**Background**

We are a contract assembler with small gear-motor lines at several sites, and we build our own line equipment. The three cover screws of each motor are still driven by hand. Some are missed, some are stripped, and faulty motors get mixed with good ones. We need an automatic screw fastening machine that one operator loads and unloads by hand.

The motor is 112 mm long, 40 mm wide and 22 mm high, with a round gear cover of 44 mm at one end. The cover has three M3 holes on a 32 mm circle, one of them on the long axis. Motors weigh up to 0.5 kg. Screws are M3 x 8 pan head, ISO 7045.

**Goals**

- Drive all three screws to 0.8 N m and judge each one.
- Take no more than 6 s of machine time per motor.
- Keep a motor with a failed screw from passing as good. Rejects leave by themselves, out of the operator's reach.
- Let a worn bit be changed without setting the depth again.
- Give the operator a place for a tray of motors, up to 250 N.

**Constraints**

- Volume: 20 machines a year. Build cost: EUR 16,000 or less each.
- Size: within 1400 mm wide, 1650 mm deep and 1650 mm high, everything included.
- Mass: 250 kg or less. Two people roll it to its place, where it then stands firm.
- Supply: 220 V single phase, 600 W, and air at 6 bar.
- Duty: one shift, 2,000 h a year, indoors, in a dry assembly hall.
- Safety: nobody can reach a moving part before it has stopped (ISO 13855). A stop must not start any motion.

## Design

**What 6 seconds allow**

An M3 x 8 screw needs 8 / 0.5 = 16 turns, which take 0.96 s at 1000 rpm. With 1.2 s to come down and 1.2 s to go back, one screw costs about 3.4 s. A single driver on a two-axis slide would need 10 s for three, so three drivers must work at once, each on its own motor.

A straight pallet line could do that, but its pallets need a way back. A dial brings each finished motor back to the operator who loaded it. The sequence is 1.0 s index, 1.2 s descent, 1.0 s driving, 1.2 s return and 0.8 s feeding: 5.2 s.

**Who gets the four corners**

A head's column ends 359 to 383 mm from the dial's axis. On a 900 x 600 mm deck, half the depth is 300 mm, so no head fits at the rear. The four corners do have room, which leads to six stations: the operator at 270 degrees, heads at 210, 150 and 330, the unloader at 30, and one station empty.

The dial turns clockwise, so the unloader comes before the third head. Swapping those two would catch every reject in one lap, but the chute would then come out at the right front, beside the operator. I keep it at the rear. When a motor fails at the third head, the dial therefore steps back one station, and the unloader takes it out. Left in its nest for another lap, it would come to the operator first, with only a buzzer to keep it there.

**Turning and holding the dial**

A bought cam indexer locks the dial mechanically in each dwell. It is one that may run both ways, and the inverter reverses its motor for the step back. A servo table would need a servo drive and an encoder where this motor needs only a small inverter, so it would cost more. The motor's 1400 rpm through 30:1 turns the cam at 46.7 rpm, so its 270 degrees of index take 0.96 s.

The 360 x 12 mm aluminium dial, with nests and six 0.5 kg motors, has about 0.16 kg m². At a peak of 6.3 rad/s² it needs 1 N m. The 120 W motor gives about 60 N m at the dial before losses (0.82 x 30 x 4.5 / 1.76), so there is ample reserve. Its spring brake serves stops during an index.

Nests are milled acetal with 0.15 mm of room a side and a 30 degree funnel. One rounded corner refuses a motor laid upside down.

**One cylinder, two carriages**

The nose must stop just above the cover while the bit goes on. Two ball blocks therefore share one 15 mm rail: the upper carries the driver, the lower the nose. One air cylinder moves both through 50 mm. The nose then stops, and a spring lets the driver run the other 75 mm.

The bit's spring takes 58 N and the nose spring an estimated 33 N, while the carriage's estimated 1.3 kg helps with 13 N. That leaves 78 N. A 12 mm bore gives 68 N at 6 bar and fails; 16 mm gives 120 N.

The cylinder stands beside the driver. On top of it, joint and cylinder would end at 1306 + 75 + 181 = 1562 mm. With the same 109 mm above them, the hood would reach 1671 mm, over the limit.

The electric driver has a clutch set to 0.8 N m. A torque signal that comes too early or too late marks a failed screw. The driver's shoulder sits on its clamp, so it returns to the same height after a bit change. A second small cylinder holds the motor down with 16 N at 2 bar.

**Getting one screw to each nose**

One bowl with three outlets costs less than three bowls. It stands behind the machine on its own stand, since the deck is full. Each head has its own escapement, because a head over an empty nest keeps its screw.

Air blows the screws through hoses of 6 mm bore. A screw about 10 mm long can't turn over in them. Bends have a 65 mm radius, since tighter ones flatten the hose onto the head. Two hardened jaws stop 1.5 mm above the cover and hold the screw until the bit pushes it out. At about 1.2 million screws a year for each head, shuttles and jaws are hardened tool steel.

**Taking rejects out**

A steel ram in acetal gibs reaches 125 mm, and a twin-rod cylinder lifts 50 mm. The gripper closes with 39 N; at a friction of 0.15 its two fingers hold 11.7 N against the motor's 4.9 N. The chute falls 7.5 degrees. Its slope of 0.13 is too flat for sliding, so the motor runs on rollers. A tunnel 28 mm high lets the motor through the guard. It is 81 mm wide, and its mouth is about 480 mm from the gripper; ISO 13857 asks for 850 mm, or 200 mm if it is narrowed to 65 mm, as it must be.

**Frame, hood and shelf**

Base and feeder stand are 28 pieces of 40 x 40 x 1.5 steel tube, welded in a jig. Slot profile would need a bracket at each joint. The hood is slot profile, because its rails, panes, hinges and switches have to be set in place.

The deck is 15 mm aluminium, which saves 42 kg against steel. Casters hang 4 mm clear of the floor once the feet are screwed down.

The tray shelf is 3 mm stainless steel, 608 mm wide. With 250 N at its edge, 240 mm out, it sees 60,000 / 912 = 66 MPa. At 1.5 mm it would see 263 MPa and bend for good.

The light curtain stands on a porch of 1.5 mm steel sheet, 150 mm before the hood. On the hood itself its beams would be 89 mm from the nests, and a hand would be there in 45 ms. The porch's floor and roof run out past the beams, so that no hand gets behind them. Left of it the shelf is free for a tray of 220 x 230 mm: ten motors fill a layer, laid head to tail, and five layers weigh 245 N. A wider tray has to go partly under the porch, where only 70 mm of height is left.

**Made twenty at a time**

No mould or press tool pays at this volume. Sheet parts are laser-cut and folded, and profiles and tubes are sawn. Parts that align bit, nose and screw are milled, with their seats and dowel holes from one zero. Cylinders, guide rails, drivers, indexer, bowl and vibrator are bought.

**Hoses, leads, assembly and service**

Each head cylinder's hoses go down inside the column and through a 40 mm hole, so they pass wherever the head is set. The cabinet's leads, except the mains cord, run under the deck, each in its own lane, into one membrane strip.

Base and cabinet come first, then deck, indexer and dial. Heads are built on their columns and set over a master part. Unloader and feeder follow. The hood is built from the top down so that its panes slide in, and is lowered on before corner panes, roof and door are fitted. Shelf, console and porch come last. For service, a full-height door opens the left side.

**Check against the brief**

- Three screws at 0.8 N m, each judged: the clutch covers 0.3 to 2 N m. The signal's time limits are to be tested.
- 6 s: 5.2 s by the sequence, to be tested.
- Rejects: met in an undisturbed cycle, with a bin set below the chute's open end. The step back after a failure at the third head adds 1.0 + 3.4 + 1.0 = 5.4 s, which keeps the average under 6 s if fewer than one motor in seven fails there. One risk stays: meanwhile the motor from the first head stands before the operator. A hand that reaches for it stops the machine, but can then take it out unfinished or failed. The buzzer sounds until the dial is forward again, and until then he must leave that motor in. This stays open: that nest needs a lock, unless the buyer agrees to the rule, which he is still to be asked.
- Bit change: met: the driver's shoulder keeps the height, and its sprung chuck takes bits 2.7 mm shorter or 1.3 mm longer.
- Tray: 66 MPa in the shelf's sheet, which yields at about 205. Its four screws sit 20 mm above the sill's lower edge, so each pulls with 60,000 / 20 / 4 = 750 N; they and the sill are to be tested. A tray beside the porch loads mainly two of them, but its middle is only 120 mm out: again 30,000 / 20 / 2 = 750 N, and 30,000 / 330 = 91 MPa if only the sheet under the tray carries.
- Size: about 1265 x 1460 x 1475 mm with chute, feeder and air coupling; met, with 135 mm of width left for the reject bin.
- Mass: budgeted at 198 kg, while adding up the pieces gives about 224 kg. Both are under 250 kg; to be weighed. Rolling by two people is to be tested.
- Supply: motor, drivers, 24 V circuits, vibrators and lamp take 120 + 165 + 82 + 75 + 7 = 449 W before losses. 600 W is to be measured. At 6 bar the head cylinders' 120 N covers their 78 N.
- 2,000 h a year: not shown; fatigue of the springs and life of the cylinders over 1.2 million cycles are to be worked out, then tested.
- Stops: they cut the drivers and brake the dial, and closed-centre valves hold heads and unloader. To be proved on each machine. When the mains fail, the one-coil valves of hold-downs and shuttles spring back; they must become two-coil ones, for which the PLC lacks two outputs.
- ISO 13855: not shown, with only 6% to spare on an estimate. With an estimated 0.09 s to brake, 8 ms for the light curtain and 15 ms for the safety relay, a hand covers 2000 x 0.113 = 226 mm, and nests pass 89 + 150 = 239 mm behind the beams. The operator changes the motor first and then presses start. The stopping time is to be measured before release: if it is over 239 / 2000 = 0.119 s in all, the porch must be longer. The heads move about 170 mm behind the door: if they take over 170 / 1600 = 0.106 s to stop, it needs a lock. The porch's floor and roof lie only 5 mm from the outermost beams, and their paint could mirror light past a finger. Before release a 14 mm rod must stop the machine wherever it is held along them; if it doesn't, they are to be painted dull black and tested again.
- EUR 16,000: not costed; prices are to be added up before release. Air cylinders, the single bowl, the welded base and acrylic panes serve it.

design.py (build123d, millimetres) builds the pieces and their assembly, and ends with product, the parts list, where each made piece names the folder of its shop programs. Its other words: bodies: what moves as one, the first standing still; joins: how the copies of a body hold; joints: a tree, each at 0 in the pose drawn; stops: copies that meet at the end of a range; couples: gears, screws, belts and cables; followers: pushed along until they touch; springs: their two ends; cables: drawn only; order: each copy with the way it comes from, and how far; show: about six seconds of the product at work; carries: the load of its use; yearly: how many are made in a year; spec: the ratings, loads, sizes and flows of such a product; drives: what moves each axis; tools: tool points with their payload. Part 1 of 5:

FILE: design.py
"""Three-head rotary screw fastening machine for small gear motors.

Origin on the floor under the dial's axis, +x to the operator's right, +y away from him.

The dial turns clockwise. The operator lays a motor in at the front; it gets one screw each at 210, 150 and 330 degrees
and comes back to him finished, after one lap, to be changed for the next. The unloader at 30 degrees takes out
rejects only, so that no third screw goes into a motor whose first or second has failed. After a failure at the third head
the dial steps back by one station, which brings that motor to the unloader.
"""
import math
from contextlib import contextmanager
from functools import cache

from build123d import *


# ---------------------------------------------------------------- welded base and feeder stand
WIDTH, DEPTH = 900, 600
TUBE, TUBE_WALL, TUBE_R = 40, 1.5, 3
FRAME_LOW, FRAME_TOP = 85, 595
CX, CY = (WIDTH - TUBE) / 2, (DEPTH - TUBE) / 2  # centres of the corner legs and posts
LONG_SPAN, CROSS_SPAN = WIDTH - 2 * TUBE, DEPTH - 2 * TUBE
VENT_D, VENT_AT = 4, 60  # vents of the closed tubes
FOOT_PLATE_T, CASTER_AT = 6, 58
LUG_X, LUG_W, LUG_OUT, LUG_HOLE, DECK_LUG_T = 200, 50, 40, 22, 10  # lugs that take the deck's screws
DECK_T = 15
DECK = FRAME_TOP + DECK_T
STAND_W, STAND_TOP, STAND_PLATE_T, STAND_SHELF_T = 500, 735, 6, 1.5  # width of the stand
STAND_X, STAND_Y = (WIDTH - STAND_W) / 2, DEPTH  # its centre
STAND_FACE = STAND_TOP + STAND_PLATE_T
SHELF_FACE = FRAME_LOW + TUBE + STAND_SHELF_T
CABLE_HOLE = 22
COLUMN_HOLE = 40  # under a head's column: its hoses pass wherever it is set

# ---------------------------------------------------------------- hood of 40 x 40 profile, slot 8
PROFILE, SLOT, SLOT_LIP, SLOT_DEPTH, CORE_D = 40, 8.2, 3.5, 13.2, 6.8
POST = 855
HOOD_TOP = DECK + POST
TOP_RAIL_Z, MID_RAIL_Z, SILL_Z = HOOD_TOP - PROFILE / 2, 1000, 705
INNER_X, SIDE_Y = 280, -10  # the right rear corner is cut back to here for the unloader
OPENING_X = 180  # posts of the loading opening
GUSSET, GUSSET_W, GUSSET_T, GUSSET_HOLE, GUSSET_TAP = 40, 28, 5, 22, 14
PANE_T, PANE_LAP, STRIP_L = 4, 7, 320
DOOR_T, DOOR_GAP, DOOR_BORDER = 2, 2, 45
DOOR_W, DOOR_H = CROSS_SPAN - 2 * DOOR_GAP, POST - PROFILE - 2 * DOOR_GAP
HINGE_HEIGHTS, HINGE_LEAF, HINGE_PITCH, HINGE_T = (140, 670), 21, 30, 6
HANDLE_AT, HANDLE_PITCH = (65, 435), 50
DOOR_SCREWS = [(u, v) for u in (30, DOOR_W - 60) for v in (35, DOOR_H / 2 - 100, DOOR_H - 35)]
LAMP_PITCH = 50
SHELF_T, SHELF_Z, SHELF_DEPTH, SHELF_LIP = 3, 657, 240, 16
SHELF_SCREWS, SHELF_CABLE = (-CX, -220, -30, 140), (-217, 674)
SKIRT_T, SKIRT_GAP, SKIRT_SCREWS = 2, 9, (-300, 0, 300)  # closes the gap under the sill
CURTAIN_Z, CURTAIN_L, CURTAIN_W, CURTAIN_CAP = 856, 180, 30, 10
CURTAIN_EARS = [k * (CURTAIN_L / 2 + CURTAIN_CAP + 9) for k in (-1, 1)]
PORCH_L, PORCH_LIP, PORCH_SCREWS = 150, 12, (-60, 60)  # holds the curtain so far out that the dial stands before a hand gets there
CURTAIN_Y = -DEPTH / 2 - PANE_T - PORCH_L  # back of the curtain's bars
PANE_HOLE, CORNER_SCREWS, CHUTE_PANE_SCREWS = 7.5, (770, 1080, 1390), (660, 835)  # the guard of the cut-back corner
CATCH_Z, ACTUATOR_T, ACTUATOR_U, ACTUATOR_PITCH = 1100, 8, 8, 34

# ---------------------------------------------------------------- console
SHEET = 1.5
CONSOLE_W, CONSOLE_D, CONSOLE_H, CONSOLE_FLAT, CONSOLE_SLOPE = 290, 245, 189, 36, 20
CONSOLE_AT = (WIDTH / 2 - CONSOLE_W, -DEPTH / 2, 545)
CONSOLE_FRONT = CONSOLE_H - (CONSOLE_D - CONSOLE_FLAT) * math.tan(math.radians(CONSOLE_SLOPE))
CONSOLE_FLANGE, CONSOLE_SCREWS, LID_SCREWS, LID_EDGE = 22, (20, 145, 270), (12, 145, 278), 14
BUTTON_HOLE = 22.3  # IEC 60947-5-1 mounting hole
BUTTONS = {"Start": (93, 43), "Stop": (174, 43), "Emergency": (253, 43), "Selector": (253, 100), "Buzzer": (253, 157)}
LEGENDS = [(29, 20), (93, 20), (174, 20), (253, 15), (253, 77), (253, 134), (121, 192)]
ROCKER_AT, ROCKER_CUT = (29, 43), (22, 28)
DISPLAY_AT, DISPLAY_SIZE, DISPLAY_CUT = (121, 131), (172, 94), (163, 85)
LID_CABLE, LID_EARTH, CONSOLE_EARTH = (65, 202), (16, 110), (70, -70)
CONSOLE_GLANDS = [(178, -45), (222, -45)]
CONSOLE_STRIP_AT, CONSOLE_STRIP_PITCH = (145, -130), 170

# ---------------------------------------------------------------- control cabinet
CABINET_D, CABINET_RETURN = 155, 22
CABINET_X = CABINET_D - WIDTH / 2  # face of its inner wall
CABINET_LOW, CABINET_H = FRAME_LOW + TUBE, FRAME_TOP - FRAME_LOW - 2 * TUBE
COVER_SCREWS = [(y, z) for y in (-246, 246) for z in (165, 515)]
PANEL_T, PANEL_GAP, PANEL_W, PANEL_LOW, PANEL_TOP = 2, 15, 470, 140, 500
PANEL_SCREWS = [(u, z) for u in (-222, 222) for z in (155, 412)]
DIN_ROWS = [(0, 460, "long"), (-75, 345, "short"), (-75, 205, "short")]
DIN_LENGTH = {"long": 460, "short": 310}
BOARD_AT, BOARD_W, BOARD_H, BOARD_T, BOARD_INSET, BOARD_GAP = (145, 345), 100, 70, 1.6, 4.5, 10
DEVICES = {  # row, place along it, width, height, depth
    "Terminal row": (0, 0, 440, 50, 45), "PLC": (1, -122, 180, 90, 75), "Safety relay": (1, 10, 23, 90, 110),
    "Breaker": (2, -190, 36, 80, 70), "Power supply": (2, -120, 55, 90, 100), "Contactor": (2, -45, 45, 76, 80), "Inverter": (2, 35, 68, 110, 110),
}
BOARD_INPUT, BOARD_OUTPUT = (-40, 0), (5, 26)  # middles of its two plugs
LANE_Z, LANE_FIRST, LANE_PITCH, LANES = 530, -192, 11, 37  # a lane for each lead into the cabinet
GLAND_AT, GLAND_HOLE = (-347, 278), 16.2
EARTH_AT, COVER_EARTH, DECK_EARTH = (242, 350), (190, 412), (-170, 170)
MANIFOLD_AT, VALVE_PITCH, FRONT_VALVES, REAR_VALVES = (-120, 295), 19, 6, 9
HEAD_VALVES, UNLOADER_VALVES = (0, 4, 2), (0, 1, 2)  # 5/3 with closed centre and two coils; the others are 5/2
SHUTTLE_VALVES, BLAST_VALVES = (3, 4, 5), (6, 7, 8)
FRONT_PORTS, REAR_PORTS = (6, 4, 6, 4, 6, 4), (6, 4, 4, 4, 4, 4, 6, 6, 6)  # the hose that each valve's push-in fittings take
AIR_BRACKET_Y, AIR_Z, AIR_X, AIR_PITCH, AIR_BRACKET_T = -205, 450, -153, 42, 4
AIR_BRACKET_SCREWS = [(AIR_BRACKET_Y + 25, AIR_Z + k * 15) for k in (-1, 1)]

# ---------------------------------------------------------------- dial
STATIONS, OPERATOR_STATION, REJECT_STATION = 6, 270, 30  # motors go in and finished ones come out at the operator's station
DIAL_D, DIAL_T, DIAL_Z = 360, 12, 776
DIAL_SPIGOT, DIAL_PCD = 40, 85
WORK_R, WORK_PCD, WORK_D, WORK_W, WORK_TAIL = 200, 32, 44, 40, 110  # gear cover with three M3 screws, and motor
WORK_KEY_R = 20  # one corner of the motor's tail is rounded off, so that upside down it stays on the nest's rim
NEST_IN, NEST_OUT, NEST_W, NEST_T, NEST_FLOOR = 98, 228, 72, 20, 6
NEST_LEAD, NEST_LEAD_ANGLE = 7, 30  # depth and slope of the funnel that takes the motor in from 4 mm aside
NEST_SCREWS, NEST_DOWELS = [(125, -30), (125, 30)], [(122, 0), (166, 0)]
GRIP_R, GRIP_ROOM, NEST_PLAY = 160, 20, 0.15
CAM_X, CAM_Z, CAM_SHAFT_D = -70, 680, 18
INDEXER_SCREWS = [(x, y) for x in (-105, 35) for y in (-75, 75)]
MOTOR_SCREWS = [(-48, -6), (48, -6), (-28, -37), (28, -37)]
FLAG_Y, FLAG_T, FLAG_R, SENSOR_Y, SWITCH_BRACKET_T = -78, 10, 32, -112, 3
EYE_TIP, EYE_FLANGE, EYE_OFF, EYE_HOLE = 782, 760, -22, 10  # the eye under the first head looks up through the nest
EYE_SCREWS = [(k * 9, EYE_OFF - 24) for k in (-1, 1)]
SENSOR_SCREWS = [(CAM_X + k * 10, SENSOR_Y - 24) for k in (-1, 1)]

# ---------------------------------------------------------------- head: origin on the bit, X away from the dial, Z as the machine's
HEAD_STATIONS = [(210, 240, 1), (150, 120, -1), (330, 0, -1)]  # station, its screw on the cover, side of its loom
COLUMN_X, COLUMN_W, COLUMN_TOP = 147, 80, 1240
COLUMN_FOOT_T, COLUMN_FOOT_W, COLUMN_FOOT_H, COLUMN_FOOT_L, COLUMN_FOOT_SCREW = 6, 70, 160, 63, 100
SETTING, SETTING_AT, SETTING_STEP = 25, 40, 15  # the feet's slots, over three rows of threads in the deck, let a head be set this far in and out
BACK_X, BACK_T, BACK_W, BACK_LOW, BACK_TOP, BACK_SCREWS = 115, 12, 80, 845, 1210, (900, 1195)
RAIL_W, RAIL_LOW, RAIL_L, RAIL_PITCH, RAIL_SEAT = 15, 853, 310, 60, 1  # HGR15 rail
BLOCK_H, BLOCK_W, BLOCK_HOLES, BLOCK_PLAY = 28, 34, 26, 0.15  # HGH15CA block
RISER_T, RISER_H, RISER_LIP, RISER_SCREW, RISER_DOWEL = 10, 62, 2, 8, 20
RISER_X = BACK_X + RAIL_SEAT - BLOCK_H - RISER_T
CARRIAGE_W, CARRIAGE_END = 54, RISER_X + RISER_T + 3
BRACKET_Z, BRACKET_T, BRACKET_W, BRACKET_TIP, BRACKET_SEAT, BRACKET_SCREW = 1165, 10, 60, 29, 2, 18
CYLINDER_X, STROKE, APPROACH, JOINT_L = 44, 125, 50, 46
CLAMP_Z, CLAMP_T, CLAMP_COLLAR, COLLAR_END, NECK_D, PINCH_X, PINCH_Z = 1088, 12, 26, 21, 30, -21, 13
LOCK_Y, LOCK_D, LOCK_L, LOCK_DROP, TORQUE_RING_D = -22, 10, 43, 35, 24
ROD_AT, ROD_D, ROD_L, ROD_SEAT = (62, 16), 10, 335, 3
DEPTH_STOP_AT = (62, -16)
BUSH_D, BUSH_FLANGE, BUSH_FLANGE_D, SEAT_L, COLLAR_L, BUFFER_T = 14, 15, 18, 10, 10, 3
NOSE_SPRING_D, NOSE_WIRE, JAW_SPRING_D, JAW_WIRE = 14, 1.2, 4, 0.4
NOSE_Z, NOSE_T, NOSE_SCREW, NOSE_SPIGOT = 900, 10, 11, 10  # the nose's inside
FEED_H, FEED_T, BORE_D, BIT_BORE, FUNNEL_D = 39, 16, 6.2, 4.2, 8
BRANCH_D, BRANCH_ANGLE, BRANCH_Z, BRANCH_L = 6.1, 25, 4, 34  # from the hose's 6 mm on, the screw's way only widens
CARRIER_X, CARRIER_Y, CARRIER_H = 13, 16, 23
JAW_T, JAW_WEB, JAW_PIVOT, JAW_SPRING_Z = 10, 5, (9, -16), -6
JAW_DROP, JAW_SEAT, JAW_BORE = 40.5, 6.5, 3.2  # the jaws stop 1.5 mm over the cover, and the screw's tip is in its hole before they open
JAW_TAIL, JAW_OPEN, JAW_POCKET_D, JAW_POCKET_R = 7.2, 9.1, 5, 0.5  # wide open, the jaws pass 6.7 mm; the screw's head is 5.6
BIT_BUSH_D, BIT_BUSH_L = 8, 9
BIT_TIP, BIT_L, BIT_SHANK = 931, 120, 21
SCREW_L, OVERTRAVEL, FLOAT = 8, 2.7, 12  # the stroke ends 2.7 mm past the seated screw; the driver's sprung chuck takes that and the screw's length
CHUCK_D, CHUCK_TOP, SPINDLE_TOP, SPINDLE_FLATS = 14, -10, 30, 6  # the driver's inside
JAW_CUP, JAW_SPRING_L, DRIVER_H = -CARRIER_H - 2.6, 5.5, 218
HOLD_X, HOLD_STROKE, HOLD_YIELD, SLEEVE_D, SLEEVE_TOP, PIN_D, PIN_TIP, PIN_L = -68, 30, 22, 18, 945, 12, 845, 54
DRIVER_ROWS = [(17.5, 17), (18, 17.5), (18.5, 18), (18.5, 18), (18.5, 18), (18.5, 18), (18.5, 18), (20, 18.5), (23, 19.5), (23.5, 20), (22.5, 19.5), (19, 17.5), (11, 10.5)]  # half widths at even steps
DRIVER_SCREWS = (50, 136)
ADAPTER_Z, ADAPTER_L = 1018, 130
LOOM_AT = (115, 60)

# ---------------------------------------------------------------- unloader: X along its station, Y away from the operator
REACH, LIFT, FINGER_TRAVEL = 125, 50, 3
DROP_X = GRIP_R + REACH
UNLOADER_COLUMN_AT, UNLOADER_COLUMN_TOP = (380, -62), 925
GUIDE_X, GUIDE_L, GUIDE_Y, GUIDE_T, GUIDE_H, GUIDE_Z = 340, 280, -42, 12, 36, 900
GIB_T, GIB_W, GIB_PITCH, GIB_SCREWS = 12, 31, 33, 9
RAM_H, RAM_T, RAM_L, RAM_Y, RAM_X = 45, 10, 260, -22, DROP_X + 45
PUSH_X, PUSH_Y, PUSH_Z, PUSH_T = 605, 4, 905, 10  # shoulder and axis of the reach cylinder
LUG_T = 12
UPRIGHT_T, UPRIGHT_LOW, UPRIGHT_TOP = 10, 878, 1050  # lift and gripper
LIFT_X, LIFT_Z, LIFT_SCREWS = DROP_X + 26, 965, (985, 1035)
ADAPTER_PLATE_Z, ADAPTER_PLATE_T, GRIPPER_SCREW, LIFT_PLATE_SCREW = 948, 8, 10, 15
FINGER_Y, FINGER_T, FINGER_W, FINGER_LOW, FINGER_L, FINGER_SCREWS = 22, 5, 16, 848, 48, (885.5, 892.5)  # a finger meets the work with 1 mm of its travel left
CHUTE_X, CHUTE_Z, CHUTE_L, CHUTE_SLOPE, CHUTE_W = 235, 826, 605, 7.5, 84
CHUTE_WALL = [(0, 36), (160, 48), (330, 60), (470, 59), (550, 51), (CHUTE_L, 36)]  # along the floor, height
CHUTE_SCREW_Z = 836
ROLLERS, ROLLER_D, ROLLER_PITCH, ROLLER_TOP, ROLLER_W = 40, 10, 15, 12, 76  # nothing slides at this slope: the work runs on rollers
ROLLER_SCREWS = (32.5, 257.5, 572.5)  # along the floor; the middle one also takes the stay
TUNNEL, TUNNEL_H = (180, 540), 28  # along the floor, and clear height: the work passes the guard, an arm doesn't
STAY_X, STAY_T, STAY_W, STAY_FLANGE, STAY_ARM, STAY_SCREWS = 462, 4, 70, 38, 26, (490, 516)  # props guide and chute
RAM_COVER_X, RAM_COVER_Y, RAM_COVER_H, RAM_COVER_SCREW = 414, 26, 42, 10
UNLOADER_LOOM, SWITCH_LOOM, REED_PASS, HOSE_PASS = (310, -80), (300, -115), (-62, 941), (-104, 700)

# ---------------------------------------------------------------- feeder on the stand, with a lane and an escapement for each head
FEEDER_AT = (215, 470, 915)  # the floor of the shuttles, at the middle lane and the nearest gate
LANE_X, STAGGER = (-30, 0, 30), 32  # each escapement stands so far behind its right neighbour
SHANK_SLOT, SHANK_FLOOR, HEAD_SLOT, HEAD_ROOM, HANG = 3.4, 0.5, 6.4, 3, 9  # for ISO 7045 M3 x 8
FLARE, FLARE_L = 0.5, 2  # a side, at each mouth that a screw runs into
TRACK_GAP, TRACK_STEP, BOWL_GAP, BOWL_STEP = 0.8, 0.3, 1.5, 0.5  # at each hand-over the screws step down
ESCAPE_X, ESCAPE_W, ESCAPE_FLOOR, ESCAPE_END, ESCAPE_TOP = (-70, 16), 26, 12, 8, 13  # from here on: origin on the escapement's lane, at its gate
BAY_X, BAY_FLOOR = -36, -4  # up to here the body is open for the spanner on the rod's lock nut
SHUTTLE_X, SHUTTLE_W, SHUTTLE_H, SHUTTLE_Y = (-48, 5), 12, 8.9, -10
SHUTTLE_STROKE, SHUTTLE_SPARE, STOP_PIN_X, STOP_SLOT = 10, 2.5, -19, 4.4  # a pin in a slot ends the stroke; the cylinder has so much to spare at each end
NOTCH_DEPTH, WEDGE_ANGLE, KEYHOLE_D, DROP_MOUTH, DROP_CONE = 2.5, 22, 7, 9, 60
LID_T, NOZZLE_D, ESCAPE_LID_SCREWS, ESCAPE_PINS = 14, 2.5, [(-30, -21), (10, -21)], [(STOP_PIN_X, SHUTTLE_Y), (0, -21)]
ESCAPE_FOOT_SCREWS = [(-30, SHUTTLE_Y), (-12, -21)]
ESCAPE_FOOT_X, ESCAPE_COLUMN_L, ESCAPE_COLUMN_SCREWS = -92, 140, (-48, -80)  # from the feeder's origin; the column's slots set the gates' height
TRACK_L, TRACK_EDGE, TRACK_LOW = 205, 8, -4
TRACK_SCREWS, TRACK_COVER_SCREWS = [(-15, 105), (15, 170)], [(15, 45), (-15, 80), (-15, 192), (15, 192)]
VIBRATOR_Y, VIBRATOR_FOOT, VIBRATOR_LIFT, VIBRATOR_STUD_L = (72, 202), 10, 25, 60  # the nuts on its four studs set the track's height
VIBRATOR_STUDS = [(x, y) for x in (-38, 38) for y in (97, 177)]
BOWL_AT, BOWL_PCD, BOWL_SEAT, BOWL_HUB = (110, 790), 140, 110, 13
STAND_CABLE, RING_CABLE, SHUTTLE_CABLE = (320, 478), (290, 362), (25, 490)
RING_Y, RING_T, RING_HOLES, RING_FOOT_SCREWS = 372, 14, (788, 800), (-22, 22)  # a ring sensor on each hose sees the screw pass
REAR_MANIFOLD_AT, FEED_CONTROL_AT, FEED_CONTROL_HOLES = (335, 530), (100, 720), 136
HOSE_X, HOSE_PASS_Z, HOSE_HIGH, HOSE_BEND = (-20, 0, 20), 815, 1030, 65  # in a tighter bend the 8 x 6 hose flattens onto the screw's head

# ---------------------------------------------------------------- threads: pitch, clearance hole, counterbore
PITCH = {3: 0.5, 4: 0.7, 5: 0.8, 6: 1, 8: 1.25, 10: 1.5, 12: 1.75}
CLEAR = {3: 3.4, 4: 4.5, 5: 5.5, 6: 6.6, 8: 9}
COUNTERBORE = {4: (8, 4.5), 5: (10, 5.5), 6: (11, 6.5), 8: (14, 8.5)}
CLINCH_HOLE = {4: 5.4, 5: 6.4}
LEAD_IN, WASHER_T, LOCK_WASHER_T = 0.4, 1.6, 0.6
DRILL_POINT, DOWEL_GRIP = 0.3, 0.02  # height of a drill's point by its diameter; a pressed dowel's hole is reamed so much under
NOSE_HOLE = 16.25  # for the M16 x 1.5 nose of an ISO 6432 cylinder
PRESS, SEAT_PLAY, JAW_PLAY, GIB_PLAY, SHUTTLE_PLAY = 0.02, 0.1, 0.2, 0.2, 0.1  # a side for the press fits; in all for the others

PX, NX, PY, NY, UP, DOWN = (1, 0, 0), (-1, 0, 0), (0, 1, 0), (0, -1, 0), (0, 0, 1), (0, 0, -1)
ON_BASE, HANGING = (Align.CENTER, Align.CENTER, Align.MIN), (Align.CENTER, Align.CENTER, Align.MAX)
BOTH = (-1, 1)


# ================================================================ features
def sin(degrees):
    return math.sin(math.radians(degrees))


def cos(degrees):
    return math.cos(math.radians(degrees))


def tan(degrees):
    return math.tan(math.radians(degrees))


def polar(r, degrees):
    return (r * cos(degrees), r * sin(degrees))


def facing(point, z, x=None):
    """A place at point whose z axis points along z."""
    x = x or (PX if abs(Vector(z).normalized().X) < 1e-6 else Vector(UP).cross(Vector(z)))
    return Plane(origin=point, x_dir=x, z_dir=z).location


def level(points, z):
    return [(x, y, z) for x, y in points]


def outline(corners):
    """A sketch through corners (x, y), or (x, y, radius) where they are rounded."""
    with BuildSketch() as sketch:
        Polygon(*[c[:2] for c in corners], align=None)
        for x, y, r in (c for c in corners if len(c) == 3):
            fillet(sketch.vertices().sort_by_distance((x, y, 0))[0], r)
    return sketch.sketch


def frame_of(x0, y0, x1, y1, r):
    return outline([(x0, y0, r), (x1, y0, r), (x1, y1, r), (x0, y1, r)])


def folded(line, t):
    """The section of a sheet of thickness t that lies to the left of line, bent to an inside radius of t."""
    points = [Vector(p) for p in line]
    ways = [(b - a).normalized() for a, b in zip(points, points[1:])]
    near, far = [], []
    for p, a, b in zip(points, [ways[0], *ways], [*ways, ways[-1]]):
        q, turn = p + Vector(UP).cross(a + b) * (t / (1 + a.dot(b))), a.cross(b).Z
        radii = [(), ()] if abs(turn) < 1e-9 else [(2 * t,), (t,)] if turn > 0 else [(t,), (2 * t,)]
        near.append((p.X, p.Y, *radii[0]))
        far.append((q.X, q.Y, *radii[1]))
    return outline(near + far[::-1])


def slab(sketch, plane, start, end, mode=Mode.ADD):
    """Extrudes a sketch, laid on plane, from start to end along the plane's normal."""
    extrude(plane.offset(start) * sketch, amount=end - start, dir=plane.z_dir, mode=mode)


def turned(profile, place=Location(), mode=Mode.ADD):
    """Revolves a half section of (radius, z) about the z axis of place."""
    plane = Plane(place)
    revolve(place * (Plane.XZ * outline(profile)), Axis(plane.origin, plane.z_dir), mode=mode)


def block(x0, x1, y0, y1, z0, z1, mode=Mode.ADD):
    with Locations(((x0 + x1) / 2, (y0 + y1) / 2, z0)):
        Box(abs(x1 - x0), abs(y1 - y0), z1 - z0, align=ON_BASE, mode=mode)


def bosses(points, out, d, height):
    with Locations(*[facing(p, out) for p in points]):
        Cylinder(d / 2, height, align=ON_BASE)


def hexagon(point, out, flats, height, mode=Mode.ADD):
    with BuildSketch() as sketch:
        RegularPolygon(flats / 2, 6, major_radius=False)
    slab(sketch.sketch, Plane(facing(point, out)), 0, height, mode)


def holes(points, out, d, depth):
    """Holes into the face that looks along out."""
    with Locations(*[facing(p, out) for p in points]):
        Cylinder(d / 2, depth, align=HANGING, mode=Mode.SUBTRACT)


def seats(points, out, d, depth, entry):
    """Reamed or bored through, with a lead-in at the mouths that look along the ways in entry."""
    holes(points, out, d, depth)
    for way in entry:
        for p in points:
            mouth = Vector(p) - Vector(out) * depth * (way != out)
            turned([(0, 0), (d / 2 + LEAD_IN, 0), (d / 2, -LEAD_IN), (0, -LEAD_IN)], facing(mouth, way), Mode.SUBTRACT)


def tapped(points, out, d, depth):
    """Blind threads; the tap drill goes three pitches deeper."""
    holes(points, out, d, depth)
    holes(points, out, d - PITCH[d], depth + 3 * PITCH[d])


def counterbored(points, out, d, through):
    holes(points, out, CLEAR[d], through)
    holes(points, out, *COUNTERBORE[d])


def female(points, out, d, depth, pitch=None):
    """The entries of "threads" for tapped holes."""
    return [{"male": False, "d": d, "pitch": pitch or PITCH[d], "from": list(p), "to": list(Vector(p) - Vector(out) * depth)} for p in points]


def male(d, z0, z1, pitch=None):
    return [{"male": True, "d": d, "pitch": pitch or PITCH[d], "from": [0, 0, z0], "to": [0, 0, z1]}]


# ================================================================ places that follow from the sizes
def flat(place, points):
    return [((p := (place * Pos(x, y)).position).X, p.Y) for x, y in points]


def at_stations(points):
    return [p for station in NESTS for p in flat(station, points)]


def valve_places(count):
    return [(k - (count - 1) / 2) * VALVE_PITCH for k in range(count)]


def manifold_end(count):
    return count * VALVE_PITCH / 2 + 15


def manifold_screws(count):
    return [(i * (manifold_end(count) - 6), j * 20) for i in BOTH for j in BOTH]


NESTS = [Rot(0, 0, OPERATOR_STATION + k * 360 / STATIONS) for k in range(STATIONS)]
HEADS = [Rot(0, 0, station) * Pos(WORK_R, 0) * Pos(*polar(WORK_PCD / 2, screw)) for station, screw, _ in HEAD_STATIONS]
SIDES = [side for *_, side in HEAD_STATIONS]
UNLOADER, FEEDER, CONSOLE = Rot(0, 0, REJECT_STATION), Pos(*FEEDER_AT), Pos(*CONSOLE_AT)
COLUMNS = [head * Pos(COLUMN_X, 0, DECK) for head in HEADS] + [UNLOADER * Pos(*UNLOADER_COLUMN_AT, DECK) * Rot(0, 0, 90)]
FOOT_SCREWS = [(i * (PROFILE / 2 + SETTING_AT), j * PROFILE / 2) for i in BOTH for j in BOTH]
SETTING_TAPS = [(x + k * SETTING_STEP, y) for x, y in FOOT_SCREWS for k in BOTH]
COLUMN_TAPS = [p for column in COLUMNS for p in flat(column, FOOT_SCREWS)] + [p for column in COLUMNS[:3] for p in flat(column, SETTING_TAPS)]
COLUMN_HOLES = [flat(column, [(0, 0)])[0] for column in COLUMNS[:3]]
EYE = Rot(0, 0, HEAD_STATIONS[0][0]) * Pos(WORK_R, 0)
FRONT_HOLE, LAMP_HOLE, MOTOR_HOLE = (-110, -235), (-140, 235), (55, 235)
BUSHED_HOLES = [flat(head, [(LOOM_AT[0], side * LOOM_AT[1])])[0] for head, side in zip(HEADS, SIDES)] + flat(UNLOADER, [UNLOADER_LOOM, SWITCH_LOOM]) + flat(EYE, [(0, 0)]) + [FRONT_HOLE, LAMP_HOLE, MOTOR_HOLE]
DECK_SCREWS = [(i * LUG_X, j * (CROSS_SPAN / 2 - LUG_HOLE)) for i in BOTH for j in BOTH]
POSTS = [(-CX, -CY), (CX, -CY), (-CX, CY), (INNER_X, CY), (CX, SIDE_Y)]
POST_FEET = [PX, NX, NY, PX, NX]  # the side of each post on which its foot gusset lies
HOOD_TAPS = [(x + way[0] * (PROFILE / 2 + GUSSET_HOLE), y + way[1] * (PROFILE / 2 + GUSSET_HOLE)) for (x, y), way in zip(POSTS, POST_FEET)]
PANE_FOOT = ((INNER_X - CX) / 2, CY - (PANE_T + GUSSET_W) / 2)  # a gusset on the deck holds the middle of the hose pane's lower edge
PANE_FOOT_TAP = (PANE_FOOT[0] - GUSSET_TAP + GUSSET_HOLE, PANE_FOOT[1])
WING_W, WING_H = CX - OPENING_X - PROFILE, MID_RAIL_Z - SILL_Z - PROFILE
WING_SCREWS = [(i * (WING_W / 2 - GUSSET_TAP), j * (WING_H / 2 - GUSSET_TAP)) for i in BOTH for j in BOTH]
HINGE_SCREWS = [(DOOR_W + DOOR_GAP / 2 - HINGE_LEAF, v + k * HINGE_PITCH / 2) for v in HINGE_HEIGHTS for k in BOTH]
HANDLE_SCREWS = [(HANDLE_AT[0], HANDLE_AT[1] + k * HANDLE_PITCH / 2) for k in BOTH]
ACTUATOR_SCREWS = [(ACTUATOR_U, CATCH_Z - DECK - DOOR_GAP + k * ACTUATOR_PITCH / 2) for k in BOTH]
CONSOLE_STRIP_SCREWS = [(CONSOLE_STRIP_AT[0] + k * CONSOLE_STRIP_PITCH / 2, CONSOLE_STRIP_AT[1]) for k in BOTH]
MANIFOLD_SCREWS = [(MANIFOLD_AT[0] + u, MANIFOLD_AT[1] + v) for u, v in manifold_screws(FRONT_VALVES)]
REAR_MANIFOLD, FEED_CONTROL = Pos(*REAR_MANIFOLD_AT, SHELF_FACE) * Rot(0, 0, 90), Pos(*FEED_CONTROL_AT, SHELF_FACE)
FEED_CONTROL_SCREWS = [(k * FEED_CONTROL_HOLES / 2, 0) for k in BOTH]
SHELF_NUTS = flat(REAR_MANIFOLD, manifold_screws(REAR_VALVES)) + flat(FEED_CONTROL, FEED_CONTROL_SCREWS)
BOARD_HOLES = [(i * (BOARD_W / 2 - BOARD_INSET), j * (BOARD_H / 2 - BOARD_INSET)) for i in BOTH for j in BOTH]
MOTOR_TAPS = [(CAM_X + x, 65, CAM_Z + z) for x, z in MOTOR_SCREWS]
DIAL_SCREWS, DIAL_DOWEL = [polar(DIAL_PCD / 2, 60 * k) for k in range(6)], polar(DIAL_PCD / 2, 30)
RAIL_SCREWS = [RAIL_LOW + RAIL_L / 2 + k * RAIL_PITCH for k in range(-2, 3)]
BLOCK_SCREWS = [(i * BLOCK_HOLES / 2, j * BLOCK_HOLES / 2) for i in BOTH for j in BOTH]
RISER_SCREWS, RISER_DOWELS = ([(RISER_X + RISER_T / 2, k * y) for k in BOTH] for y in (RISER_SCREW, RISER_DOWEL))
ADAPTER_SCREWS = [(k * PROFILE / 2, k * (ADAPTER_L / 2 + 9)) for k in BOTH]
PEN_PORTS = [((10.5, 0, 10), PX, UP), ((10.5, 0, STROKE + 48), PX, PY)]  # place, normal, way of the hose
LIFT_PORTS, GRIPPER_PORTS = [((0, 21, z), PY, PX) for z in (12, 80)], [((0, 15.5, z), PY, PX) for z in (-12, -28)]
UNLOADER_SLOTS = [UNLOADER_COLUMN_AT[0] + k * PROFILE / 2 for k in BOTH]
GIB_HOLES = [GUIDE_X + GUIDE_L / 2 + (k - (GIB_SCREWS - 1) / 2) * GIB_PITCH for k in range(GIB_SCREWS)]
LUG_FACE = PUSH_X - 29 - JOINT_L
LIFT_SWITCHES, GRIPPER_SWITCHES = [(0, -21, z) for z in (22, 72)], [(x, -15.5, -20) for x in (-5, 5)]
STAY_FOOT = [(STAY_X + STAY_FLANGE - 14, k * 20) for k in BOTH]
GUARD_X = UNLOADER_COLUMN_AT[0] + COLUMN_W / 2  # the corner's pane lies on the end face of the unloader's column
SHUTTLE_FACE = SHUTTLE_Y + SHUTTLE_W / 2
WEDGE_L = SHUTTLE_STROKE - KEYHOLE_D / 2  # the screw is over the drop hole before the keyhole reaches it
DROP_Y = SHUTTLE_FACE - NOTCH_DEPTH - WEDGE_L * tan(WEDGE_ANGLE)
GATES = [(x, (len(LANE_X) - 1 - k) * STAGGER) for k, x in enumerate(LANE_X)]
ESCAPEMENTS, TRACK = [FEEDER * Pos(*gate) for gate in GATES], FEEDER * Pos(0, TRACK_GAP, TRACK_STEP)
TRACK_W, VIBRATOR_LOW = 2 * (LANE_X[-1] + TRACK_EDGE), STAND_FACE + VIBRATOR_LIFT - TRACK.position.Z
ESCAPE_MIDDLE = (GATES[0][1] - ESCAPE_W) / 2
ESCAPE_COLUMN_CORES = flat(FEEDER, [(ESCAPE_FOOT_X - PROFILE / 2, ESCAPE_MIDDLE + k * PROFILE / 2) for k in BOTH])
RINGS = Pos(FEEDER_AT[0], RING_Y)
RING_STAND_SCREWS = [(x, 26) for x in RING_FOOT_SCREWS]
BOWL_FEET = flat(Pos(*BOWL_AT), [polar(BOWL_PCD / 2, 270 + 120 * k) for k in range(3)])
LANE_SIZES = {}  # the diameter of the lead in each lane, filled as the leads are laid


# ================================================================ standard parts
@cache
def make_cap_screw(d, length):
    head, key = {3: (5.5, 2.5), 4: (7, 3), 5: (8.5, 4), 6: (10, 5), 8: (13, 6)}[d]
    tip = min(0.12 * d, 0.6)
    with BuildPart() as screw:
        turned([(0, -length), (d / 2 - tip, -length), (d / 2, tip - length), (d / 2, 0), (head / 2, 0), (head / 2, 0.9 * d), (head / 2 - 0.09 * d, d), (0, d)])
        hexagon((0, 0, 0.45 * d), UP, key, d, Mode.SUBTRACT)
    return screw.part


@cache
def make_button_screw(d, length):
    head, key = {4: (7.6, 2.5), 5: (9.5, 3), 6: (10.5, 4), 8: (14, 5)}[d]
    tip = min(0.12 * d, 0.6)
    with BuildPart() as screw:
        turned([(0, -length), (d / 2 - tip, -length), (d / 2, tip - length), (d / 2, 0), (head / 2, 0), (head / 2, 0.08 * d), (0.43 * head, 0.27 * d), (0.22 * head, 0.55 * d), (0, 0.55 * d)])
        hexagon((0, 0, 0.22 * d), UP, key, d, Mode.SUBTRACT)
    return screw.part


@cache
def make_sunk_screw(d, length):
    head, key = 2.24 * d, {5: 3, 6: 4}[d]
    with BuildPart() as screw:
        turned([(0, -length), (0.4 * d, -length), (d / 2, 0.1 * d - length), (d / 2, (d - head) / 2), (head / 2, 0), (0, 0)])
        hexagon((0, 0, -0.44 * d), UP, key, d, Mode.SUBTRACT)
    return screw.part


def make_set_screw(d, length):
    with BuildPart() as screw:
        turned([(0, -length), (0.38 * d, -length), (d / 2, 0.12 * d - length), (d / 2, 0), (0, 0)])
        hexagon((0, 0, -0.47 * d), UP, d / 2, d, Mode.SUBTRACT)
    return screw.part


def make_nut(d, flats, height):
    with BuildPart() as nut:
        hexagon((0, 0, 0), UP, flats, height)
        turned([(d / 2, 0), (flats / 2, 0), (0.6 * flats, 0.08 * flats), (0.6 * flats, height - 0.08 * flats), (flats / 2, height), (d / 2, height)], mode=Mode.INTERSECT)
    return nut.part


def make_pin(d, length, start=0):
    """A dowel, or a threaded rod."""
    with BuildPart() as pin:
        with Locations((0, 0, start)):
            Cylinder(d / 2, length, align=ON_BASE)
        chamfer(pin.edges().filter_by(GeomType.CIRCLE), d / 10)
    return pin.part


def make_ring(bore, outside, length):
    """A coil spring as fitted, a washer or a standoff."""
    with BuildPart() as ring:
        Cylinder(outside / 2, length, align=ON_BASE)
        Hole(bore / 2)
    return ring.part


def make_clinch_nut(d):
    shank, body = CLINCH_HOLE[d] / 2, {4: 7.9, 5: 8.7}[d] / 2
    with BuildPart() as nut:
        turned([(d / 2, -0.9), (shank, -0.9), (shank, 0), (body, 0), (body, 2), (d / 2, 2)])
    return nut.part


def make_hammer_nut():
    """Drops into the 8 mm slot and turns a quarter behind its lips; z = 0 is the profile's face."""
    with BuildPart() as nut:
        slab(frame_of(-8, -3.9, 8, 3.9, 1.5), Plane.XY, -SLOT_LIP - 4.2, -SLOT_LIP)
        bosses([(0, 0, -SLOT_LIP)], UP, 7.6, SLOT_LIP - 1)
        Hole(3)
    return nut.part


def make_shaft_collar():
    with BuildPart() as collar:
        Cylinder(10, COLLAR_L, align=ON_BASE)
        chamfer(collar.edges().filter_by(GeomType.CIRCLE), 0.5)
        Hole(ROD_D / 2)
        holes([(10, 0, COLLAR_L / 2)], PX, 5, 10)
    return collar.part


def make_thumb_screw():
    with BuildPart() as screw:
        turned([(0, -30), (2, -30), (2.5, -29.5), (2.5, 0), (4, 0), (4, 4), (8, 4, 0.8), (8, 9, 0.8), (0, 9)])
    return screw.part


def make_cable_bush(hole):
    """Rubber; its rib is squeezed into the hole."""
    r = hole / 2
    with BuildPart() as bush:
        turned([(r - 2, -DECK_T), (r, -DECK_T), (r, -5), (r + 0.4, -3), (r + 0.4, -1), (r, -1), (r, 0), (r + 2.5, 0), (r + 2.5, 2), (r - 2, 2, 1)])
    return bush.part


def make_grommet(hole, sheet):
    r = hole / 2
    with BuildPart() as grommet:
        turned([(r - 2, -sheet - 1.5), (r + 0.7, -sheet - 1.5), (r + 0.7, -sheet), (r, -sheet), (r, 0), (r + 2, 0), (r + 2, 2, 1), (r - 2, 2)])
    return grommet.part


def make_gland():
    with BuildPart() as gland:
        turned([(0, -8), (8, -8), (8, 0), (7.6, 0), (7.6, 5.5), (10.6, 5.5), (10.6, 19), (7.6, 25), (0, 25)])
        hexagon((0, 0, 0), UP, 19, 3.5)
        Hole(4.8)
    return gland.part


def make_push_fitting(thread, tube, flats, needle=False):
    """A straight push-in fitting with the hose's bore and a funnel mouth; its thread points to -z."""
    with BuildPart() as fitting:
        bosses([(0, 0, 0)], DOWN, thread, 6)
        hexagon((0, 0, 0), UP, flats, 8)
        turned([(0, 8), (flats / 2 - 0.5, 8), (flats / 2 - 0.5, 16), (tube / 2 + 1, 16), (tube / 2 + 1, 18), (flats / 2, 18), (flats / 2, 20), (0, 20)])
        if needle:
            bosses([(0, 0, 12)], PY, 5, 16)
        turned([(0, -6), (tube / 2, -6), (tube / 2 - 1, -5), (tube / 2 - 1, 5), (tube / 2 + 0.05, 5), (tube / 2 + 0.05, 20), (0, 20)], mode=Mode.SUBTRACT)
    return fitting.part


def make_blanking_plug(tube):
    with BuildPart() as plug:
        turned([(0, -12), (tube / 2 - 0.5, -12), (tube / 2, -11.5), (tube / 2, 0), (tube / 2 + 1, 0), (tube / 2 + 1, 2), (2.5, 2), (2.5, 14, 1), (0, 14)])
    return plug.part


def elbow(port, out, way, tube):
    """A push-in elbow with an exhaust throttle, on a cylinder's port."""
    bosses([Vector(port) - Vector(out)], out, tube + 3, 17)
    bosses([Vector(port) + Vector(out) * 16], out, 5, 6)
    bosses([Vector(port) + Vector(out) * 10], way, tube + 4, 16)


def socket(port, out, way):
    """Where the hose leaves such an elbow."""
    return Vector(port) + Vector(out) * 10 + Vector(way) * 16


# ================================================================ base and stand
def make_tube(length):
    with BuildPart() as tube:
        with BuildSketch():
            RectangleRounded(TUBE, TUBE, TUBE_R)
            RectangleRounded(TUBE - 2 * TUBE_WALL, TUBE - 2 * TUBE_WALL, TUBE_R - TUBE_WALL, mode=Mode.SUBTRACT)
        extrude(amount=length)
        holes([(TUBE / 2, 0, VENT_AT)], PX, VENT_D, 2 * TUBE_WALL)
    return tube.part


def make_leg():
    return make_tube(FRAME_TOP - FRAME_LOW)


def make_long_rail():
    return make_tube(LONG_SPAN)


def make_cross_rail():
    return make_tube(CROSS_SPAN)


def make_middle_leg():
    return make_tube(CABINET_H)


def make_stand_leg():
    return make_tube(STAND_TOP - FRAME_LOW)


def make_stand_rail():
    return make_tube(STAND_W - 2 * TUBE)


def make_foot_plate():
    """Welded under a corner; origin under the leg."""
    with BuildPart() as plate:
        slab(outline([(-15, -15, 3), (85, -15, 3), (85, 85, 10), (-15, 85, 3)]), Plane.XY, -FOOT_PLATE_T, 0)
        holes([(0, 0, 0), (CASTER_AT, CASTER_AT, 0)], UP, 12, FOOT_PLATE_T)
    return plate.part


def make_deck_lug():
    with BuildPart() as lug:
        slab(outline([(-LUG_W / 2, 0), (LUG_W / 2, 0), (LUG_W / 2, LUG_OUT, 10), (-LUG_W / 2, LUG_OUT, 10)]), Plane.XY, -DECK_LUG_T, 0)
        holes([(0, LUG_HOLE, 0)], UP, 8, DECK_LUG_T)
    return lug.part


def make_levelling_foot():
    with BuildPart() as foot:
        turned([(0, 0), (32, 0), (32, 7, 3), (14, 21, 6), (0, 21)])
        hexagon((0, 0, 20), UP, 17, 10)
        bosses([(0, 0, 30)], UP, 12, 85)
    return foot.part


def make_caster_fork():
    """Origin on the face that bears on the foot plate."""
    with BuildPart() as fork:
        bosses([(0, 0, 0)], UP, 12, 20)
        hexagon((0, 0, -6), UP, 19, 6)
        turned([(0, -20), (25, -20), (25, -10, 3), (12, -6), (0, -6)])
        for side in BOTH:
            slab(outline([(-16, -19), (14, -19), (31, -58, 6), (12, -58, 6)]), Plane.XZ, side * 17 - 1.5, side * 17 + 1.5)
        bosses([(21, -20, -50)], PY, 10, 40)
    return fork.part


def make_caster_wheel():
    with BuildPart() as wheel:
        turned([(5.05, -15), (25, -15, 4), (25, 15, 4), (5.05, 15)], facing((21, 0, -50), PY))
    return wheel.part


def make_stand_top():
    """In the machine's x and y, like the other large plates."""
    x0, y0, inset = STAND_X - STAND_W / 2, STAND_Y - DEPTH / 2, 6
    with BuildPart() as plate:
        slab(frame_of(x0 + inset, y0 + inset, x0 + STAND_W - inset, y0 + DEPTH - inset, 3), Plane.XY, -STAND_PLATE_T, 0)
        holes(level(flat(RINGS, RING_STAND_SCREWS), 0), UP, 6, STAND_PLATE_T)
        holes(level(flat(TRACK, VIBRATOR_STUDS), 0), UP, 8, STAND_PLATE_T)
        holes(level(ESCAPE_COLUMN_CORES, 0), UP, CLEAR[8], STAND_PLATE_T)
        holes(level(BOWL_FEET, 0), UP, CLEAR[6], STAND_PLATE_T)
        holes(level([STAND_CABLE, RING_CABLE, SHUTTLE_CABLE], 0), UP, CABLE_HOLE, STAND_PLATE_T)
    return plate.part


def make_stand_shelf():
    a, b, notch = STAND_W / 2 - 15, DEPTH / 2 - 15, 35
    corner = [(a, b - notch), (a - notch, b - notch, 3), (a - notch, b)]
    quarters = [[(STAND_X + i * c[0], STAND_Y + j * c[1], *c[2:]) for c in corner[:: i * j]] for i, j in ((1, 1), (-1, 1), (-1, -1), (1, -1))]
    with BuildPart() as shelf:
        slab(outline(sum(quarters, [])), Plane.XY, -STAND_SHELF_T, 0)
        holes(level(SHELF_NUTS, 0), UP, CLINCH_HOLE[4], STAND_SHELF_T)
    return shelf.part


def make_deck():
    with BuildPart() as deck:
        slab(frame_of(-WIDTH / 2, -DEPTH / 2, WIDTH / 2, DEPTH / 2, TUBE_R), Plane.XY, -DECK_T, 0)
        counterbored(level(DECK_SCREWS, 0), UP, 8, DECK_T)
        holes(level(INDEXER_SCREWS + COLUMN_TAPS, 0), UP, 8, DECK_T)
        holes(level([*HOOD_TAPS, PANE_FOOT_TAP, *flat(UNLOADER, STAY_FOOT)], 0), UP, 6, DECK_T)
        holes(level([*SENSOR_SCREWS, *flat(EYE, EYE_SCREWS), DECK_EARTH], 0), UP, 5, DECK_T)
        holes(level(BUSHED_HOLES, 0), UP, CABLE_HOLE, DECK_T)
        holes(level(COLUMN_HOLES, 0), UP, COLUMN_HOLE, DECK_T)
    return deck.part


# ================================================================ hood
def profile_section(width):
    """Outline and hollows of the 40 x 40 or 40 x 80 slot profile; width lies along y."""
    a, b = PROFILE / 2, width / 2
    cores = [0] if width == PROFILE else [-a, a]
    half = [(SLOT / 2, 0), (SLOT / 2, SLOT_LIP), (10.2, SLOT_LIP), (10.2, 8), (5, SLOT_DEPTH)]
    slot = [(-u, depth) for u, depth in half] + half[::-1]
    side = [(a - depth, y + u) for y in cores for u, depth in slot] + [(a, b - 2), (a - 0.6, b - 0.6), (a - 2, b)]
    side += [(-u, b - depth) for u, depth in slot] + [(2 - a, b), (0.6 - a, b - 0.6), (-a, b - 2)]
    voids = [[(i * x, j * (b - a + y)) for x, y in ((12.2, 12.2), (18, 12.2), (18, 17), (17, 18), (12.2, 18))] for i in BOTH for j in BOTH]
    if len(cores) > 1:
        quarter = [(17.8, 7.7), (10.5, 7.7), (4.5, 13.5)]
        upper = quarter + [(-x, y) for x, y in quarter[::-1]]
        voids.append(upper + [(-x, -y) for x, y in upper])
    return side + [(-x, -y) for x, y in side], voids, [(0, y) for y in cores]


def make_profile(length, width=PROFILE, tap_depth=0):
    rim, voids, cores = profile_section(width)
    with BuildPart() as profile:
        with BuildSketch():
            Polygon(*rim, align=None)
            for void in voids:
                Polygon(*void, align=None, mode=Mode.SUBTRACT)
            with Locations(*cores):
                Circle(CORE_D / 2, mode=Mode.SUBTRACT)
        extrude(amount=length)
        if tap_depth:
            holes(level(cores, length), UP, 8, tap_depth)
    return profile.part


def make_post():
    return make_profile(POST, tap_depth=18)


def make_front_rail():
    return make_profile(LONG_SPAN)


def make_depth_rail():
    return make_profile(CROSS_SPAN)


def make_rear_rail():
    return make_profile(CX + INNER_X - PROFILE)


def make_side_rail():
    return make_profile(CY + SIDE_Y - PROFILE)


def make_notch_rail():
    return make_profile(CX - INNER_X - PROFILE)


def make_opening_post():
    return make_profile(MID_RAIL_Z - SILL_Z - PROFILE)


def make_gusset():
    """Cast corner bracket, legs along +x and +z; its cheeks are tapped for panes."""
    half = GUSSET_W / 2
    with BuildPart() as gusset:
        slab(outline([(0, 0), (GUSSET, 0), (GUSSET, GUSSET_T), (GUSSET_T, GUSSET), (0, GUSSET)]), Plane.XZ, -half, half)
        block(GUSSET_T, GUSSET, 4 - half, half - 4, GUSSET_T, GUSSET, Mode.SUBTRACT)
        holes([(GUSSET_HOLE, 0, GUSSET_T)], UP, CLEAR[6], GUSSET_T)
        holes([(GUSSET_T, 0, GUSSET_HOLE)], PX, CLEAR[6], GUSSET_T)
        holes([(GUSSET_TAP, half, GUSSET_TAP)], PY, 4, GUSSET_W)
    return gusset.part


def make_glazing_strip():
    """Lies in a slot that opens toward +x; x = 0 is the profile's face."""
    half = [(0, PANE_T / 2), (0, SLOT / 2), (-SLOT_LIP, SLOT / 2), (-SLOT_LIP, SLOT / 2 + 1), (-10, SLOT / 2 - 0.5)]
    with BuildPart() as strip:
        slab(outline([(-8, PANE_T / 2), *half, *[(x, -y) for x, y in half[::-1]], (-8, -PANE_T / 2)]), Plane.XY, 0, STRIP_L)
    return strip.part


def slot_pane(width, height, sunk):
    """A pane for an opening with its lower middle at the origin; the upper corners clear the gussets."""
    a, clear = width / 2, GUSSET + 3
    half = [(a + PANE_LAP, -sunk), (a + PANE_LAP, height - clear), (a - 6, height - clear, 2), (a - clear, height - 6, 2), (a - clear, height + PANE_LAP)]
    return outline(half + [(-c[0], *c[1:]) for c in half[::-1]])


def make_front_pane():
    with BuildPart() as pane:
        slab(slot_pane(LONG_SPAN, TOP_RAIL_Z - MID_RAIL_Z - PROFILE, SLOT_DEPTH), Plane.XY, -PANE_T / 2, PANE_T / 2)
    return pane.part


def make_rear_pane():
    with BuildPart() as pane:
        slab(slot_pane(CX + INNER_X - PROFILE, TOP_RAIL_Z - MID_RAIL_Z - PROFILE, SLOT_DEPTH), Plane.XY, -PANE_T / 2, PANE_T / 2)
    return pane.part


def make_hose_pane():
    """Under the rear rail; the feed hoses pass its slot, and its lower edge is screwed to a gusset on the deck"""
    with BuildPart() as pane:
        slab(slot_pane(CX + INNER_X - PROFILE, MID_RAIL_Z - PROFILE / 2 - DECK, 0), Plane.XY, -PANE_T / 2, PANE_T / 2)
        with BuildSketch():
            with Locations((FEEDER_AT[0] - (INNER_X - CX) / 2, HOSE_PASS_Z - DECK)):
                SlotCenterToCenter(LANE_X[-1] - LANE_X[0], 14)
        extrude(amount=PANE_T, both=True, mode=Mode.SUBTRACT)
        holes([(0, GUSSET_TAP, PANE_T / 2)], UP, 5.5, PANE_T)
    return pane.part


def make_side_pane():
    with BuildPart() as pane:
        slab(slot_pane(CY + SIDE_Y - PROFILE, POST - PROFILE, 0), Plane.XY, -PANE_T / 2, PANE_T / 2)
    return pane.part


def make_wing_pane():
    """Beside the loading opening, screwed to the four gussets."""
    a, b = WING_W / 2, WING_H / 2
    with BuildPart() as pane:
        slab(frame_of(1 - a, 1 - b, a - 1, b - 1, 2), Plane.XY, 0, PANE_T)
        holes(level(WING_SCREWS, PANE_T), UP, 5.5, PANE_T)
    return pane.part

def make_opening_pane():
    """Behind the curtain's porch, in the machine's x and z: it leaves open only what the beams watch"""
    a, window, step = OPENING_X + PROFILE / 2, OPENING_X - PROFILE / 2, CONSOLE_AT[0] - 2
    on_shelf, on_console = SILL_Z + PROFILE / 2 + 2, CONSOLE_AT[2] + CONSOLE_H + 3
    with BuildPart() as pane:
        slab(outline([(-a, on_shelf, 3), (step, on_shelf, 3), (step, on_console, 2), (a, on_console, 3), (a, MID_RAIL_Z, 3), (-a, MID_RAIL_Z, 3)]), Plane.XY, 0, PANE_T)
        slab(frame_of(-window, CURTAIN_Z - CURTAIN_L / 2, window, CURTAIN_Z + CURTAIN_L / 2, 8), Plane.XY, 0, PANE_T, Mode.SUBTRACT)
        holes([(k * OPENING_X, CURTAIN_Z + z, PANE_T) for k in BOTH for z in PORCH_SCREWS], UP, PANE_HOLE, PANE_T)
    return pane.part


def corner_line(x):
    """Where the plane at the unloader's x meets the right side and the rear of the hood."""
    a, b, angle = WIDTH / 2, DEPTH / 2, REJECT_STATION
    return [(a, (x - a * cos(angle)) / sin(angle)), ((x - b * sin(angle)) / cos(angle), b)]


def chute_floor(x):
    """Height of the chute's underside."""
    return CHUTE_Z - (x - CHUTE_X) * tan(CHUTE_SLOPE)


CORNER_POST_SCREWS = [([(INNER_X, DEPTH / 2, z) for z in CORNER_SCREWS], PY), ([(WIDTH / 2, SIDE_Y, z) for z in CORNER_SCREWS], PX)]
CHUTE_GAP, CHUTE_CREST, GIB_OUTSIDE = CHUTE_W / 2 + 1.5, chute_floor(GUARD_X) + 53, GUIDE_H / 2 + GIB_T + 2


def make_corner_pane():
    """Closes the cut-back corner from post to post, and is let down over the unloader; in the unloader's X and Y"""
    back, lap, low = UNLOADER.inverse(), PROFILE / 2 - 2, DECK - 1
    line = [(INNER_X - lap, DEPTH / 2), *corner_line(GUARD_X)[::-1], (WIDTH / 2, SIDE_Y - lap)]
    cover_y, cover_z, gib_y, gib_z = RAM_COVER_Y + SHEET + 2, GUIDE_Z + RAM_COVER_H / 2 + 2, GUIDE_Y + GIB_W + 2, GUIDE_Z + GIB_OUTSIDE
    window = [(-CHUTE_GAP, low), (CHUTE_GAP, low), (CHUTE_GAP, CHUTE_CREST + 3, 2), (cover_y, CHUTE_CREST + 3, 2), (cover_y, cover_z, 2), (gib_y, cover_z, 2), (gib_y, gib_z, 2), (-CHUTE_GAP, gib_z, 2)]
    notch = [(60, low), (120, low), (120, STAND_FACE + 4), (98, STAND_FACE + 4, 2), (98, DECK + 34, 3), (60, DECK + 34, 3)]  # clears the post's gusset and the stand
    with BuildPart() as pane:
        slab(folded(flat(back, line), PANE_T), Plane.XY, DECK, HOOD_TOP)
        slab(outline(window), Plane.YZ, GUARD_X, GUARD_X + PANE_T, Mode.SUBTRACT)
        slab(outline(notch), Plane.YZ, GUARD_X - 30, GUARD_X + PANE_T, Mode.SUBTRACT)
        block(GUARD_X - 50, GUARD_X - 10, 100, 140, low, STAND_FACE + 4, Mode.SUBTRACT)
        holes([(GUARD_X, UNLOADER_COLUMN_AT[1], z) for z in CHUTE_PANE_SCREWS], NX, PANE_HOLE, PANE_T)
        holes([(GUARD_X, *REED_PASS)], NX, 12, PANE_T)
        with BuildSketch(Plane.YZ.offset(GUARD_X)):
            with Locations(HOSE_PASS):
                SlotCenterToCenter(10, 12)
        extrude(amount=PANE_T, mode=Mode.SUBTRACT)
        for points, out in CORNER_POST_SCREWS:
            holes([(back * Pos(*p)).position for p in points], -(back * Pos(*out)).position, PANE_HOLE, PANE_T)
    return pane.part


def make_chute_pane():
    """Slid in sideways round the chute, it closes the corner pane's window; x is the unloader's Y, y the height"""
    near, far, top, floor = UNLOADER_COLUMN_AT[1] - 14, CHUTE_GAP + 14, GUIDE_Z - GIB_OUTSIDE, chute_floor(GUARD_X + 2 * PANE_T) - 1.5
    with BuildPart() as pane:
        slab(outline([(near, DECK + 2, 3), (far, DECK + 2, 3), (far, floor, 2), (-CHUTE_GAP, floor, 2), (-CHUTE_GAP, CHUTE_CREST, 2), (far, CHUTE_CREST, 2), (far, top, 3), (near, top, 3)]), Plane.XY, 0, PANE_T)
        holes([(UNLOADER_COLUMN_AT[1], z, PANE_T) for z in CHUTE_PANE_SCREWS], UP, PANE_HOLE, PANE_T)
    return pane.part


def make_roof():
    a, b = WIDTH / 2, DEPTH / 2
    with BuildPart() as roof:
        slab(outline([(-a, -b, 3), (a, -b, 3), *[(*p, 10) for p in corner_line(GUARD_X + PANE_T)], (-a, b, 3)]), Plane.XY, 0, PANE_T)
        holes(level(POSTS, PANE_T), UP, CLEAR[8], PANE_T)
        holes([(k * LAMP_PITCH / 2, 0, PANE_T) for k in BOTH], UP, CLEAR[4], PANE_T)
    return roof.part


def make_door_frame():
    """Origin at its lower front corner; z = 0 is the outer face, and z points into the hood."""
    with BuildPart() as door:
        slab(frame_of(0, 0, DOOR_W, DOOR_H, 3), Plane.XY, 0, DOOR_T)
        slab(frame_of(DOOR_BORDER, DOOR_BORDER + 15, DOOR_W - DOOR_BORDER - 30, DOOR_H - DOOR_BORDER - 15, 8), Plane.XY, 0, DOOR_T, Mode.SUBTRACT)
        holes(level(DOOR_SCREWS + ACTUATOR_SCREWS, DOOR_T), UP, CLEAR[4], DOOR_T)
        holes(level(HINGE_SCREWS, DOOR_T), UP, CLEAR[6], DOOR_T)
    return door.part


def make_door_pane():
    with BuildPart() as pane:
        slab(frame_of(18, 22, DOOR_W - 46, DOOR_H - 22, 5), Plane.XY, DOOR_T, DOOR_T + PANE_T)
        holes(level(DOOR_SCREWS + HANDLE_SCREWS, DOOR_T + PANE_T), UP, 5.5, PANE_T)
    return pane.part


def make_door_handle():
    with BuildPart() as handle:
        a = HANDLE_PITCH / 2
        slab(outline([(-a - 7, 0), (7 - a, 0), (7 - a, 18, 4), (a - 7, 18, 4), (a - 7, 0), (a + 7, 0), (a + 7, 28, 9), (-a - 7, 28, 9)]), Plane.YZ, -8, 8)
        holes([(0, k * a, 0) for k in BOTH], DOWN, 4, 10)
    return handle.part
